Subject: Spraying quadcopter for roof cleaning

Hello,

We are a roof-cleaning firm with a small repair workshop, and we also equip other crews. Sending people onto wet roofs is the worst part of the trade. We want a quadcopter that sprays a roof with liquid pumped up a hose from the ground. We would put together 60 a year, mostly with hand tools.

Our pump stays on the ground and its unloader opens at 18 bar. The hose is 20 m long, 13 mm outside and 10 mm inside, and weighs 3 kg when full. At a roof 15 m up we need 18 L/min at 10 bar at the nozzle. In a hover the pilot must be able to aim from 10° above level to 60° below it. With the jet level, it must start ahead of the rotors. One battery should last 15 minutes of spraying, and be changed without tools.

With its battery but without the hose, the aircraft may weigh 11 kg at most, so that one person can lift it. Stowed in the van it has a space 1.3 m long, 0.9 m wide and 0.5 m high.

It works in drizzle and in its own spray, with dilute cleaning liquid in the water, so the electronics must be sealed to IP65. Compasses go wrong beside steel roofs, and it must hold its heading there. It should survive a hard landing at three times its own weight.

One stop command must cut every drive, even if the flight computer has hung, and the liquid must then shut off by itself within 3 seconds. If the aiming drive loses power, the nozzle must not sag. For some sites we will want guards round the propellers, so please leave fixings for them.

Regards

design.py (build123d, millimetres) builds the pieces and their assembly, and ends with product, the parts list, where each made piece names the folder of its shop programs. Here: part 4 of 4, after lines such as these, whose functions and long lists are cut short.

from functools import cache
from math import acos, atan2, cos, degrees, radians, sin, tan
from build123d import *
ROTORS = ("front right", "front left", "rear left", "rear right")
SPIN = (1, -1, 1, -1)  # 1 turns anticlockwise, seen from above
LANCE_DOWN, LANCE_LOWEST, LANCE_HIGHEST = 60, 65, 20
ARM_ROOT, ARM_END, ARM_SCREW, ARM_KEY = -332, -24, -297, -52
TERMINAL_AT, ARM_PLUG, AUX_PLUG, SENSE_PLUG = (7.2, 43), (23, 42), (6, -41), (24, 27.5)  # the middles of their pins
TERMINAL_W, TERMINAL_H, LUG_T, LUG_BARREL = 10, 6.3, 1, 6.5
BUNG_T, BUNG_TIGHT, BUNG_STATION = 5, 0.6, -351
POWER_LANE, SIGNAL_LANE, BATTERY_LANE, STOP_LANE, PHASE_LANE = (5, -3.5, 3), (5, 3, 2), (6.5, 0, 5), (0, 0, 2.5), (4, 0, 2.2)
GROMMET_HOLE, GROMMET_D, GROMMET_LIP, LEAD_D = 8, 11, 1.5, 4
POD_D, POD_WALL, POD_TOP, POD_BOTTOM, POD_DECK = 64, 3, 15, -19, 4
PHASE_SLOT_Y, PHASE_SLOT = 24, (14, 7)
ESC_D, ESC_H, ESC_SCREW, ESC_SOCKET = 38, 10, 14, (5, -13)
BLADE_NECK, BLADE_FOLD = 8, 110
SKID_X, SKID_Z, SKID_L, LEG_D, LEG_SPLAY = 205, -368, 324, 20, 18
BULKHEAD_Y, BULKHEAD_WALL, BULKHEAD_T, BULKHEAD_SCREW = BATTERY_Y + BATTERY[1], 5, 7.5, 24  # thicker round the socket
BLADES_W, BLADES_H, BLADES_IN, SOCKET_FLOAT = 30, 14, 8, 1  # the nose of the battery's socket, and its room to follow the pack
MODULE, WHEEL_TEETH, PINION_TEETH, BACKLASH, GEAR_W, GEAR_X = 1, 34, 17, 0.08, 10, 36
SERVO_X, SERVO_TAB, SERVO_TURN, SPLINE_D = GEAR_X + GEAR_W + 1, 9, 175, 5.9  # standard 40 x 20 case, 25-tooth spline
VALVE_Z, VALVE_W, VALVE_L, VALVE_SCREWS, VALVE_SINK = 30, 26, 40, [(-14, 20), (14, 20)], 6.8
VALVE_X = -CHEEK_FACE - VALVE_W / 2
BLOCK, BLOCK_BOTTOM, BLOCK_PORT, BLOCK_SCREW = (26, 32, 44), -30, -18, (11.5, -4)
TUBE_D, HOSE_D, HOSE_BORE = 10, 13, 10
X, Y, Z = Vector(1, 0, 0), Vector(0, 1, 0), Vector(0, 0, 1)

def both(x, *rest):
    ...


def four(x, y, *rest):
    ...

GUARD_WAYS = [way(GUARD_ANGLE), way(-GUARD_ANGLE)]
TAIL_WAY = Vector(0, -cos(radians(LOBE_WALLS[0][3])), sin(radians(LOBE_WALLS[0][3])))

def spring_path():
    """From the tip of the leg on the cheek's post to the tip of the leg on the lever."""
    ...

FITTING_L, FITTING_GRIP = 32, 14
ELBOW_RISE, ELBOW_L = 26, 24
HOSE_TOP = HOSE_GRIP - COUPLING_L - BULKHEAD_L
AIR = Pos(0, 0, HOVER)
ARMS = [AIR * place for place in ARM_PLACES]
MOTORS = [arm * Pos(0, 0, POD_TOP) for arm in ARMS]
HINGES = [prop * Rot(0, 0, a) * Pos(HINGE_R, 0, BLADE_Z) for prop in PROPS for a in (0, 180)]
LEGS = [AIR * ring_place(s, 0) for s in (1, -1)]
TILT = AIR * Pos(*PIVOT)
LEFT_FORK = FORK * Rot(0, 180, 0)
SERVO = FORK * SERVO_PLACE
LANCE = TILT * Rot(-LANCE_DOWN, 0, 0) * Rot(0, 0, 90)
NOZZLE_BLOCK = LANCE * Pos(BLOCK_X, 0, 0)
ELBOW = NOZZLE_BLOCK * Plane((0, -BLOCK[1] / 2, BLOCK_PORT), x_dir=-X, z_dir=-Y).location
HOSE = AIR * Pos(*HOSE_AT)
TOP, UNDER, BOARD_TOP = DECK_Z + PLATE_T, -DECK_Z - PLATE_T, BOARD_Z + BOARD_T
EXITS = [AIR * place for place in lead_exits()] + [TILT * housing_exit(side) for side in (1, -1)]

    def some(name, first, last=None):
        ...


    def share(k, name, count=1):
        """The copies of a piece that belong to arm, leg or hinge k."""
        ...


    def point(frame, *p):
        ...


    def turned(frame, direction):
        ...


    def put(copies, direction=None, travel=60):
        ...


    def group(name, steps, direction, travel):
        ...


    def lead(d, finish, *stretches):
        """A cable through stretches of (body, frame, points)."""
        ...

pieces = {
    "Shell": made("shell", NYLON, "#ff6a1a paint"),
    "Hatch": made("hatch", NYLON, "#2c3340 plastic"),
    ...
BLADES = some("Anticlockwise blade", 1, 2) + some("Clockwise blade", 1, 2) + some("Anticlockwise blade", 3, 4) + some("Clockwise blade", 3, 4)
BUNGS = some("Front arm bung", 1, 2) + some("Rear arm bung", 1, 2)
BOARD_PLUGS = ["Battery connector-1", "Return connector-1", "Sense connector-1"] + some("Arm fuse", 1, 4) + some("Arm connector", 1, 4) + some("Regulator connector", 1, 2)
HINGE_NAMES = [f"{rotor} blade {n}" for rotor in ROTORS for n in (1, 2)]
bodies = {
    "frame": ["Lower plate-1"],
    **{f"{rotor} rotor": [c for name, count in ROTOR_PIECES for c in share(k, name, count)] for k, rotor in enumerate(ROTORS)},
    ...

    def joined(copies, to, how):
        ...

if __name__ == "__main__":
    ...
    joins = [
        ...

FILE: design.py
        *joined(some("Tray insert", 1, 2), "Lower tray-1", "press"),
        *joined(some("End gasket", 1, 2) + some("Side gasket", 1, 2) + ["Vent-1"], "Lower tray-1", "glue"),
        ["Hatch gasket-1", "Shell-1", "glue"], ["Battery lead bung-1", "Lower tray-1", "press"],
        *[[grommet, wall, "snap"] for grommet, wall in zip(some("Grommet", 1, 5), 3 * ["Shell-1"] + ["Servo housing-1", "Valve housing-1"])],
        *joined(some("Shell insert", 1, 4) + some("Shell limiter", 1, 8), "Shell-1", "press"),
        *joined(some("Bracket insert", 1, 4) + some("Pylon insert", 1, 4) + some("Door insert", 1, 2) + some("Bay limiter", 1, 4) + some("Floor bung", 1, 4), "Battery bay-1", "press"),
        *joined(some("Socket grommet", 1, 2), "Battery bay-1", "snap"), ["Chimney gasket-1", "Battery bay-1", "glue"],
        *joined(["Door gasket-1"] + some("Door pad", 1, 2) + some("Door vent", 1, 4), "Battery door-1", "glue"),
        *[[f"Blade liner-{k + 1}", copy, "overmould"] for k, copy in enumerate(BLADES)],
        *joined(some("Head insert", 1, 2), "Lance head-1", "press"),
        *[j for k in range(4) for j in (
            *joined(share(k, "Arm seal") + [BUNGS[k]], share(k, "Arm socket"), "press"),
            *joined(share(k, "Motor pod"), share(k, "Arm"), "clamp"),
            *joined(share(k, "Arm"), share(k, "Arm socket"), "glue"),
            *joined(share(k, "Guard insert", 2) + share(k, "Motor limiter", 4) + share(k, "Phase lead bung"), share(k, "Motor pod"), "press"),
            *joined(share(k, "Cover gasket") + share(k, "Arm end seal"), share(k, "Motor pod"), "glue"),
            *joined(share(k, "Stator"), share(k, "Motor base"), "glue"),
            *joined(share(k, "Motor bearing outer ring", 2), share(k, "Motor base"), "press"),
            *joined(share(k, "Motor bell"), share(k, "Motor shaft"), "press"),
            *joined(share(k, "Flux ring"), share(k, "Motor bell"), "press"),
            *joined(share(k, "Magnet ring"), share(k, "Flux ring"), "glue"))],
        *[j for k in range(2) for j in joined(share(k, "Skid cap", 2), share(k, "Skid"), "press") + joined(share(k, "Tie insert", 2) + share(k, "Leg limiter", 4), share(k, "Leg bracket"), "press")],
        ["Right brace-1", "Strut-1", "clamp"], ["Left brace-1", "Strut-2", "clamp"], ["Hose bracket-1", "Strut-2", "clamp"],
        ["Tilt bearing outer ring-1", "Servo cheek-1", "press"], ["Tilt bearing outer ring-2", "Valve cheek-1", "press"], ["Tilt bearing outer ring-3", "Servo cheek-1", "press"],
        *joined(some("Tilt bearing inner ring", 1, 2), "Tilt shaft-1", "press"),  # a push fit; their balls keep the rings in place
        ["Tilt bearing inner ring-3", "Servo pinion-1", "press"],
        ["Drive pin-1", "Clutch hub-1", "press"], ["Drive pin-2", "Lance hub-1", "press"], ["Arbor pin-1", "Spring arbor-1", "press"],
        ["Tolerance ring-1", "Tilt wheel-1", "press"], ["Tolerance ring-1", "Clutch hub-1", "press"],
        ["Stop pin-1", "Lance hub-1", "press"], ["Lever pin-1", "Spring arbor-1", "press"], ["Spring post-1", "Valve cheek-1", "press"],
        ["Lance boot-1", "Lance-1", "clamp"],
        ["Supply hose-1", "Hose coupling-1", "crimp"], ["Bend guard-1", "Valve fitting-1", "press"],
    ]

    TILT_RANGE = [LANCE_DOWN - LANCE_LOWEST, LANCE_DOWN + LANCE_HIGHEST]
    joints = [
        *[{"name": rotor, "type": "hinge", "on": "frame", "moves": f"{rotor} rotor", "at": point(motor, 0, 0, 0), "axis": (0, 0, spin)} for rotor, motor, spin in zip(ROTORS, MOTORS, SPIN)],
        *[{"name": f"{name} fold", "type": "hinge", "on": f"{ROTORS[k // 2]} rotor", "moves": name, "at": point(HINGES[k], 0, 0, 0), "axis": (0, 0, 1), "range": [-BLADE_FOLD, BLADE_FOLD],
           "holds_by": [share(k, "Friction washer", 2)[1], BLADES[k]]} for k, name in enumerate(HINGE_NAMES)],
        {"name": "tilt", "type": "hinge", "on": "frame", "moves": "lance", "at": point(TILT, 0, 0, 0), "axis": (1, 0, 0), "range": TILT_RANGE},
        {"name": "servo", "type": "hinge", "on": "frame", "moves": "servo output", "at": point(SERVO, 0, 0, SERVO_X), "axis": (1, 0, 0)},
    ]

    def arm_steps(k):
        out, left, one = turned(ARMS[k], X), turned(ARMS[k], Y), lambda name: share(k, name)
        rings = [[outer, inner] for outer, inner in zip(share(k, "Motor bearing outer ring", 2), share(k, "Motor bearing inner ring", 2))]
        motor = [
            put(one("Motor base")), put(rings[0], -Z, 25), put(one("Bearing spacer") + one("Inner spacer"), -Z, 20), put(rings[1], -Z, 15),
            put(one("Stator") + one("Winding"), Z, 20),
            *group(f"bell {k + 1}", [put(one("Motor bell")), put(one("Motor shaft"), Z, 30), put(one("Flux ring"), -Z, 25), put(one("Magnet ring"), -Z, 25), put(one("Thrust ring"), -Z, 25)], Z, 30),
            put(one("Shaft washer"), -Z, 10), put(one("Shaft screw"), -Z, 15)]
        cover = [put(f"Front pod cover-{k + 1}" if k < 2 else f"Rear pod cover-{k - 1}")]
        if k > 1:
            cover += [put(f"Rod antenna-{k - 1}", -Z, 15), put(f"Antenna nut-{k - 1}", Z, 15)]
        cover += [put(one("Speed controller"), Z, 20), put(share(k, "Speed controller screw", 2), -Z, 15)]
        pod = [put(one("Motor pod")), put(one("Arm end seal"), -out, 50), put(share(k, "Motor limiter", 4), -Z, 45), put(one("Phase lead bung"), Z, 20), put(one("Cover gasket"), -Z, 15),
               *group(f"motor {k + 1}", motor, Z, 20), put(share(k, "Motor screw", 4), -Z, 45),
               *[put(copy, turned(ARMS[k], w), 20) for name in ("Guard insert", "Guard plug") for copy, w in zip(share(k, name, 2), GUARD_WAYS)]]
        return [put(one("Arm"), out, 60), put(one("Arm bolt"), Z, 15), *group(f"pod {k + 1}", pod, out, 50),
                put(one("Pod key screw"), -Z, 15), put(one("Pod clamp screw"), -left, 30), put(one("Pod clamp nut"), left, 15),
                *group(f"pod cover {k + 1}", cover, -Z, 20), put(share(k, "Cover screw", 3), -Z, 15), {"put": [BUNGS[k]], "path": [tuple(out * -10), [0, 0, 35]]}]

    def propeller_steps(k):
        washers = share(k, "Friction washer", 4)
        steps = [put(share(k, "Propeller hub")), put(share(k, "Blade bush", 2), Z, 15), put(washers[::2], Z, 15),
                 *[step for n in (2 * k, 2 * k + 1) for step in group(f"blade {n + 1}", [put(share(n, "Blade liner")), put(BLADES[n], Z, 15)], Z, 20)], put(washers[1::2], Z, 15),
                 put(share(k, "Wave spring", 2), Z, 15), put(share(k, "Hub strap"), Z, 15), put(share(k, "Blade bolt", 2), Z, 20)]
        return [*group(f"propeller {k + 1}", steps, Z, 20), put(share(k, "Hub screw", 2), Z, 25)]

    def bracket_steps(k):
        s = 1 - 2 * k
        steps = [put(share(k, "Leg bracket")), put(share(k, "Tie insert", 2), -Z, 15), put(share(k, "Leg limiter", 4), -Z, 110), put(share(k, "Payload socket"), X * s, 20), put(share(k, "Socket nut"), X * -s, 80)]
        return group(f"leg bracket {k + 1}", steps, -Z, 40)

    def leg_steps(k):
        up, out, along, one = turned(LEGS[k], Z), turned(LEGS[k], X), turned(LEGS[k], Y), lambda name: share(k, name)
        caps = share(k, "Skid cap", 2)
        steps = [put(one("Skid tee")), put(one("Skid"), Y, SKID_L), put(one("Skid bolt"), out, 45), put(one("Skid nut"), -out, 15), put(caps[0], along, 40), put(caps[1], -along, 40),
                 put(one("Strut"), up, 40), put(one("Tee bolt"), out, 45), put(one("Tee nut"), -out, 15)]
        if k:
            holder = [put("Hose bracket-1"), put("Bulkhead fitting-1", Z, 25), put("Bulkhead nut-1", -Z, 15), put("Hose coupling-1", -Z, 15)]
            steps += [*group("hose holder", holder, up, 240), put("Ring screw-3", out, 30), put("Ring nut-3", -out, 15)]
        steps += [put(("Right brace-1", "Left brace-1")[k], up, 130), put(one("Ring screw"), along, 30), put(one("Ring nut"), -along, 15)]
        return [*group(f"leg {k + 1}", steps, -up, 120), put(one("Strut bolt"), along, 55), put(one("Strut nut"), -along, 15), put(one("Brace bolt"), -Z, 35), put(one("Brace nut"), Z, 15)]

    def grommet_step(k):
        return put(share(k, "Grommet"), turned(EXITS[k], Z), 10)

    def tilt_bearing(k):
        return share(k, "Tilt bearing outer ring") + share(k, "Tilt bearing inner ring")

    ahead, above = turned(LANCE, X), turned(LANCE, Z)
    head_steps = [
        put("Lance head-1"), put(some("Head insert", 1, 2), ahead, 25),
        *group("nozzle block", [put("Nozzle block-1"), put("Nozzle-1", ahead, 15), put("Elbow fitting-1", X, 15)], ahead, 50),
        put(some("Block screw", 1, 2), ahead, 40), put("Cap seal-1", above, 15), put("Flush cap-1", above, 20)]
    # Pinion and shaft are pushed into their bearings with an anvil under the inner rings; the servo then slides into the pinion
    servo_cheek_steps = [
        put("Servo cheek-1"), put(tilt_bearing(0), -X, 10), put(tilt_bearing(2), X, 10), put("Servo pinion-1", X, 20),
        *group("tilt shaft", [put("Clutch hub-1"), *group("wheel", [put("Tilt wheel-1"), put("Tolerance ring-1", X, 15)], -X, 20), put("Tilt shaft-1", -X, 30), put("Drive pin-1", -ahead, 35)], X, 115),
        put(some("Servo post", 1, 4), X, 30), put(["Servo-1", "Servo spline-1"], X, 40), put(some("Servo screw", 1, 4), X, 60), put("Pinion screw-1", -X, 25)]
    tilt_steps = [
        put("Lance hub-1"), put("Lance-1", ahead, 60),
        put("Lance boot-1", ahead, 660), put("Boot key screw-1", above, 25), put(some("Collar screw", 1, 2), above, 30), put(some("Collar nut", 1, 2), -above, 20),
        *group("head", head_steps, ahead, 50), put("Head bolt-1", -X, 55), put("Head nut-1", X, 15),
        put("Stop pin-1", -X, 40), put("Tilt spacer-1", X, 20), put("Tilt spacer-2", -X, 20),
        *group("servo cheek", servo_cheek_steps, X, 115),
        put("Drive pin-2", -ahead, 50),
        *group("valve cheek", [put("Valve cheek-1"), put(tilt_bearing(1), X, 10), put("Spring post-1", -X, 20), put("Valve-1", -X, 15), put(some("Valve screw", 1, 2), X, 20)], -X, 30),
        *group("balancer", [put("Spring arbor-1"), put("Lever pin-1", -X, 15), put("Balance spring-1", X, 65)], -X, 60), put("Arbor pin-1", ahead, 60),
        put("Lance bolt-1", -X, 110), put("Lance nut-1", X, 80)]
    bay_steps = [
        put("Battery bay-1"), put(some("Bracket insert", 1, 2), X, 15), put(some("Bracket insert", 3, 4), -X, 15), put(some("Pylon insert", 1, 2), X, 15), put(some("Pylon insert", 3, 4), -X, 15),
        put(some("Door insert", 1, 2), -Y, 15), put(some("Bay limiter", 1, 4), -Z, 130), put(some("Socket grommet", 1, 2), -Y, 190),
        {"put": ["Battery socket-1"], "path": [[0, BULKHEAD_T + BLADES_IN + 0.5, 0], [0, 0, 60]]}, put(some("Battery socket screw", 1, 2), -Y, 190), put("Chimney gasket-1", Z, 15)]
    door_steps = [put("Battery door-1"), put(["Door gasket-1"] + some("Door pad", 1, 2) + some("Door vent", 1, 4), Y, 35)]
    shell_steps = [
        put("Shell-1"), put(some("Shell insert", 1, 4) + some("Shell limiter", 1, 8), Z, 20), put(some("Antenna puck", 1, 2), Z, 35), put(some("Puck screw", 1, 4), -Z, 35),
        put("Hatch gasket-1", Z, 15), *[grommet_step(k) for k in range(3)],
        put("Arming button-1", TAIL_WAY, 20), {"put": ["Button nut-1"], "path": [tuple(TAIL_WAY * -13), [0, 0, -25]]}]
    # Every screw that ends in metal without a lock nut goes in with medium threadlocker
    # The arms go in with epoxy, the pods' key screws with sealant
    # Blades are paired to 0.05 g, and each bell and each propeller is balanced to 0.25 g cm before it is fitted
    # The battery's leads are fed up through the tray by their lugs, a speed controller's down its arm by their plugs; the slit bungs follow
    # Pod covers and shell hang by their leads' loops while these are plugged in
    # The balance spring is wound on with the lance at its upper stop, where the servo also finds its zero after the clutch has slipped
    order = [
        put("Lower plate-1"), put(some("Clinch nut", 1, 4), Z, 15), put(some("Board standoff", 1, 4), -Z, 15), put(some("Frame spacer", 1, 8), -Z, 40),
        put(some("Arm socket", 1, 4), Z, 40), put(some("Socket screw", 1, 16), -Z, 15), *[put(share(k, "Arm seal"), turned(arm, X), 40) for k, arm in enumerate(ARMS)],
        *group("power board", [put("Power board-1"), put(BOARD_PLUGS, Z, 15)], Z, 40), put(some("Board screw", 1, 4), Z, 35),
        put(["Satellite receiver-1", "Radio-1", "Avionics regulator-1", "Payload regulator-1"], Z, 40), put(some("Unit screw", 1, 8), -Z, 15),
        *group("tray", [put("Lower tray-1"), put(some("Tray insert", 1, 2), Z, 15), put(some("End gasket", 1, 2) + some("Side gasket", 1, 2) + ["Vent-1"], Z, 25)], -Z, 40),
        *bracket_steps(0), *bracket_steps(1), put(some("Inner leg screw", 1, 4) + some("Outer leg screw", 1, 4), -Z, 110),
        *group("bay", bay_steps, -Z, 120), put(some("Bay screw", 1, 4), -Z, 130), put(some("Floor bung", 1, 4), -Z, 40), put(some("Bracket screw", 1, 2), X, 70), put(some("Bracket screw", 3, 4), -X, 70),
        put(["Battery lead bung-1", "Battery lug-1", "Return lug-1"], Z, 45), put(["Battery lug screw-1", "Return lug screw-1"], Z, 30),
        *[step for k in range(4) for step in arm_steps(k)],
        *group("upper deck", [put("Controller deck-1"), put("Flight controller-1", Z, 15), put(some("Damper", 1, 4), Z, 20), put(some("Deck screw", 1, 6), -Z, 15),
                              put("Upper plate-1", Z, 15), put(some("Damper screw", 1, 4), Z, 15)], Z, 40),
        put(some("Upper plate screw", 1, 16), Z, 25),
        put("Leg tie-1", -Z, 20), put(some("Tie screw", 1, 4), -Z, 15),
        *group("tilt drive", tilt_steps, -Z, 50), put(some("Cheek screw", 1, 2), X, 20), put(some("Cheek screw", 3, 4), -X, 20),
        put("Servo housing-1", X, 100), put("Valve housing-1", -X, 100), put(some("Housing screw", 1, 2), X, 70), put(some("Housing screw", 3, 4), -X, 70),
        grommet_step(3), grommet_step(4), put("Valve fitting-1", Y, 45), put("Valve fitting-2", -Y, 45), put("Bend guard-1", Y, 15),
        *leg_steps(0), *leg_steps(1), put("Payload plug-1", X, 15), put("Payload plug-2", -X, 15),
        *group("shell", shell_steps, Z, 50), put(some("Shell screw", 1, 8) + some("Ledge screw", 1, 2), Z, 30), put("Hatch-1", Z, 40), put(some("Hatch screw", 1, 4), Z, 15),
        *[step for k in range(4) for step in propeller_steps(k)],
        put("Battery-1", -Y, 200), *group("door", door_steps, -Y, 40), put(some("Thumb screw", 1, 2), -Y, 25), put("Supply hose-1", -Z, 15),
    ]

    # Supply and signals
    # 44.4 V, 35 A in hover with the hose, 98 A in bursts: battery (switch, fuse) - battery socket - 10 AWG pair - ring lugs - power board - shunt
    #   each motor, 9 A in hover, 24 A peak: power board - 30 A fuse - XT60 - 14 AWG pair in the arm - 40 A speed controller - three phase leads with bullet plugs, 29 A - winding
    #   the pack's volts (19 : 1) and amps (27.5 mV/A): power board - sense lead - flight controller, which warns at 30% of charge and lands at 15%
    # 5 V, 2 A: power board fuse - avionics regulator - flight controller, which feeds the satellite receiver
    # 5 V, 0.6 A: the battery's standby output, ahead of its switch - battery socket - stop lead - tail button - radio
    # 12 V, 4 A: power board fuse - payload regulator - the flight controller's payload rail
    #   tilt servo, 3 A peak, with its own sensor: right hatch lead - M8 socket and plug - servo
    #   valve, 0.5 A: the two left hatch leads - M8 socket and plug - its gear motor
    # Each speed controller has a throttle lead from the flight controller; the motors have no brakes or encoders.
    # The rotors are armed and disarmed from the transmitter, so that nobody stands near them; the tail button only switches on and off.
    # Stop: standby output - tail button - the radio's stop relay - stop lead - battery's remote contact, in series. Either opens the battery's switch, and so cuts
    #   every drive without the flight controller; the valve then shuts itself, and the spring lifts the lance. The radio stays on, and holds its relay open.
    # Liquid, 18 L/min: ground pump - red hose - quick coupling - feed tube - valve - lance tube - elbow - nozzle; the tubes are nylon, 10 x 7, for 25 bar
    #   the pump gives 17 bar: 3.3 for 20 m of hose, 1.8 for tubes and fittings, 1.5 for 15 m of height, 10 for the nozzle
    #   its unloader opens at 18 bar, and the slow valve's surge adds 3 at most; a blocked nozzle brings the same pressure to the lance
    def arm_lead(k, lane, finish, start, end):
        """From the frame through arm k into its pod."""
        (sx, sy), (side, z, d) = four(1, 1)[k], lane
        inside = [(s, side * sx * sy, z) for s in (-368, -352, ARM_SCREW, -150, ARM_END - 4)] + [(x, y * sx * sy, h) for x, y, h in end]
        return lead(d, finish, ("frame", AIR, [(sx * x, sy * y, h) for x, y, h in start]), ("frame", ARMS[k], inside))

    def framed(d, finish, points, side=1):
        return lead(d, finish, ("frame", AIR, [(side * x, y, z) for x, y, z in points]))

    def phase_lead(arm, k, finish):
        """From the speed controller in a loop round the pod, up through the bung to the winding."""
        x, r, z = k * ESC_SOCKET[0], 20 - 2.5 * k, 1 - 2 * k
        loop = [(x, ESC_SOCKET[1], -12), (x, ESC_SOCKET[1], -7), (x + 5, ESC_SOCKET[1] - 1, z), (r, -5, z + 1), (r - 1, 11, z - 1), (k * PHASE_LANE[0] + 7, PHASE_SLOT_Y - 3, z - 1)]
        return lead(PHASE_LANE[2], finish, ("frame", arm, loop + [(k * PHASE_LANE[0], PHASE_SLOT_Y, h) for h in (POD_TOP - BUNG_T - 1, POD_TOP - 2, POD_TOP + 2.6)]))

    def hatch_lead(k, lane):
        side, y = (1 if k == 0 else -1), EXITS[k].position.Y
        outside = [(68, y, 25), (83, y, 13), (88, lane, -3), (83, lane, -22), (84, lane, -32), (94, lane / 2, -41), (104, 0, -42)]
        return lead(LEAD_D, JET, ("frame", AIR, [(side * 12, y, 21.5), (side * 22, y, 24.5)]), ("frame", EXITS[k], [(0, 0, -7), (0, 0, -1), (0, 0, 4)]), ("frame", AIR, [(side * x, y, z) for x, y, z in outside]))

    def payload_lead(k, side, reach, end):
        loop = [(134.5, 0, -66), (135, -3, -75), (127, -27, -100), (reach, -35, -140), (reach - 13, -26, -182), (64, 4, -193)]
        return lead(LEAD_D, JET, ("frame", AIR, [(side * x, y, z) for x, y, z in loop]), ("frame", EXITS[k], [(0, 0, 8), (0, 0, -1), (0, 0, -8)]), ("frame", AIR, [end]))

    RED, JET, GREY, CLEAR_TUBE = "red rubber", "black rubber", "grey plastic", "#e9edf0 plastic"
    PLUG_END, PLUG_Z, JST_Z, LUG_Z = ARM_PLUG[1] + 23, BOARD_TOP + 4, BOARD_TOP + 3, BOARD_TOP + TERMINAL_H + LUG_BARREL / 2
    DOWN_TO_BATTERY = ((78, -17), (78, -19), (78, -25), (78, -52), (73.5, -65), (61.5, -70))
    cables = [
        *[framed(BATTERY_LANE[2], finish, [(TERMINAL_AT[0], 54, LUG_Z), (TERMINAL_AT[0], 61, LUG_Z), (BATTERY_LANE[0], 73, -4)] + [(BATTERY_LANE[0], *p) for p in DOWN_TO_BATTERY], side) for side, finish in ((1, RED), (-1, JET))],
        framed(STOP_LANE[2], GREY, [(8, -116, -8), (8, -109, -8), (12, -88, -12), (30, -58, -13.5), (35.5, -20, -13), (35.5, 20, -13), (34, 60, -13), (27, 88, -11), (15, 96, -6), (3, 88, -4), (0, 79, -10)] + [(0, *p) for p in DOWN_TO_BATTERY]),
        *[arm_lead(k, lane, finish, [(ARM_PLUG[0] - lane[0] * 0.7, PLUG_END, PLUG_Z), (ARM_PLUG[0] + 1 - lane[0] * 0.7, PLUG_END + 5, PLUG_Z)], [(-17, lane[0], -4), (-11, lane[0], -7)])
          for k in range(4) for lane, finish in zip(both(*POWER_LANE), (RED, JET))],
        *[arm_lead(k, SIGNAL_LANE, "white plastic", [(14, 30, 11), (15, 42, 11), (28, 68, 7)], [(-12, 7, 1), (-5, 11, -7)]) for k in range(4)],
        *[arm_lead(k, both(*SIGNAL_LANE)[1], JET, [(20, 116, -8), (21, 108, -7), (31, 88, -1), (40, 76, 3)], [(-8, -2, 2), (0, 0, -6), (0, 0, -12)]) for k in (2, 3)],
        *[phase_lead(arm, k, finish) for arm in ARMS for k, finish in ((-1, RED), (0, "yellow rubber"), (1, JET))],
        *[framed(3, RED, [(AUX_PLUG[0], -55, JST_Z), (AUX_PLUG[0] + 1, -61, -5.5), (22, -75, -10), (42, -76, -11), (52, -67, -10), (53, -59, -10)], side) for side in (1, -1)],
        *[framed(3, RED, [(53, -38, -6), (52, -28, 0), (48, -12, 8), (36, -4, 11), (22, -4, 11)], side) for side in (1, -1)],
        framed(2.5, GREY, [(SENSE_PLUG[0] + 12, SENSE_PLUG[1], JST_Z), (43, SENSE_PLUG[1], JST_Z), (51, 22, 0), (49, 12, 7), (38, 8, 11), (22, 8, 11)]),
        framed(2.5, GREY, [(4.5, 30, 11), (4.5, 60, 11), (6, 95, 0), (8, 110, -7), (8, 116, -8)]),
        framed(2.5, GREY, [(-4.5, -30, 11), (-4.5, -60, 9), (-6, -95, -2), (-8, -110, -7), (-8, -116, -8)]),
        # the leads of button and pucks lie in loops, so that the shell lifts 100 mm with them plugged in
        framed(2, GREY, [(28, -136, -8), (36, -136, -8), (44, -128, -4), (38, -112, 2), (22, -106, 5), (12, -118, 5), (14, -140, 4), (15.5, -156, 1), (16, -166, -2.5)]),
        framed(2, JET, [(20, 116, -8), (21, 107, -7), (29, 102, -2), (37, 111, 3), (37, 132, 5), (22, 153, 6), (-2, 156, 6), (-22, 148, 6), (-25, 137, 6), (-16, 130, 7), (-4.5, 130, 7)]),
        framed(2, JET, [(-20, 116, -8), (-22, 108, -8), (-32, 85, -11), (-36, 55, -11), (-35.5, 20, -3), (-35.5, -20, -3), (-31, -42, 3), (-8, -72, 10), (-12, -100, 7), (-34, -118, 5), (-34, -146, 5), (-12, -156, 6), (0, -146, 7), (0, -134.5, 7)]),
        hatch_lead(0, -2), hatch_lead(1, -2), hatch_lead(2, -8),
        payload_lead(3, 1, 100, (68, 72.5, -220)), payload_lead(4, -1, 112, (-69, 73, -178)),
        lead(TUBE_D, CLEAR_TUBE, ("frame", HOSE, [(0, 0, 12), (0, 0, 27)]), ("frame", AIR, [(-134, -27, -192), (-96, -16, -175), (-58, -2, -172)]), ("frame", TILT, [(VALVE_X, -58, VALVE_Z), (VALVE_X, -40, VALVE_Z)])),
        lead(TUBE_D, CLEAR_TUBE, ("frame", TILT, [(VALVE_X, 40, VALVE_Z), (VALVE_X, 56, VALVE_Z), (VALVE_X, 64, VALVE_Z), (-62, 124, -2)]),
             ("lance", LANCE, [(248, 106, 5), (322, 64, -25), (382, 10, -37), (465, -28, -33), (570, -41, -20)]), ("lance", ELBOW, [(ELBOW_L + 8, 0, ELBOW_RISE), (ELBOW_L - 12, 0, ELBOW_RISE)])),
    ]

    def spinning(turns):
        return {rotor: 360 * turns for rotor in ROTORS}

    product = {
        "name": "Roof cleaning spray quadcopter",
        "yearly": 60,
        "balances": True,
        "pieces": pieces,
        "bodies": bodies,
        "joins": joins,
        "joints": joints,
        "stops": [{"joint": f"{name} fold", "at": s * BLADE_FOLD, "between": [BLADES[k], f"Propeller hub-{k // 2 + 1}"]} for k, name in enumerate(HINGE_NAMES) for s in (1, -1)]
                 + [{"joint": "tilt", "at": at, "between": ["Stop pin-1", "Valve cheek-1"]} for at in TILT_RANGE],
        "springs": [{"copy": "Balance spring-1", "from": ["frame", point(LEFT_FORK, *spring_path()[0] @ 0)], "to": ["lance", point(LEFT_FORK, *spring_path()[2] @ 1)]}],
        "couples": [{"follows": "servo", "drive": "tilt", "ratio": -WHEEL_TEETH / PINION_TEETH, "between": ["Servo pinion-1", "Tilt wheel-1"]}],
        "drives": [
            # a rotor lifts 30 N at 3500 rpm and 0.83 N m, and 61 N at 5000 rpm and its peak torque; the servo's 5.5 N m is doubled by the spur gears
            *[{"joint": rotor, "by": share(k, "Stator") + share(k, "Magnet ring"), "rated": 1.1, "peak": 1.7, "speed": 5300 * 6} for k, rotor in enumerate(ROTORS)],
            {"joint": "tilt", "by": ["Servo-1", "Servo spline-1"], "rated": 4, "peak": 10, "speed": 60}],
        # the filled lance tube, and 20 m of filled hose
        "tools": [{"on": "Nozzle-1", "at": point(NOZZLE_BLOCK, BLOCK[0] / 2 + 17, 0, BLOCK_PORT), "payload_kg": 0.1}, {"on": "Hose coupling-1", "at": point(HOSE, 0, 0, HOSE_TOP), "payload_kg": 3}],
        "cables": cables,
        "order": order,
        "show": [{"move": {**spinning(3), "tilt": 30}, "seconds": 1.5, "steady": True}, {"move": {**spinning(6), "tilt": 70}, "seconds": 1.5, "steady": True},
                 {"move": {**spinning(10), "tilt": -4}, "seconds": 2, "steady": True}, {"move": {**spinning(12), "tilt": 0}, "seconds": 1, "steady": True}],
        "spec": {
            "grams": 8400,
            "volts": 44.4, "watts": 1550, "ip": 65,
            # the three rigid stretches of the one passage; the two tubes join them
            "flows": [{"of": "water", "bar": 18, "in": point(HOSE, 0, 0, HOSE_TOP + 1), "out": point(HOSE, 0, 0, 9), "bore": 7},
                      {"of": "water", "bar": 18, "in": point(TILT, VALVE_X, -VALVE_L / 2 - 17, VALVE_Z), "out": point(TILT, VALVE_X, VALVE_L / 2 + 17, VALVE_Z), "bore": 6},
                      {"of": "water", "bar": 10, "in": point(ELBOW, ELBOW_L - FITTING_GRIP - 1, 0, ELBOW_RISE), "out": point(NOZZLE_BLOCK, BLOCK[0] / 2 + 16, 0, BLOCK_PORT), "bore": 2.5}],
            "loads": [{"on": "Hose coupling-1", "newtons": 30, "way": (0, 0, -1)}, {"on": "Nozzle-1", "newtons": 13, "way": tuple(-ahead)},
                      {"joint": "tilt", "newton_metres": 10}, {"in": "Nozzle block-1", "bar": 25},
                      # in flight the rotors pull against the aircraft's own weight and inertia
                      *[{"on": hub, "newtons": 60, "way": (0, 0, 1)} for hub in some("Propeller hub", 1, 4)]],
        },
    }
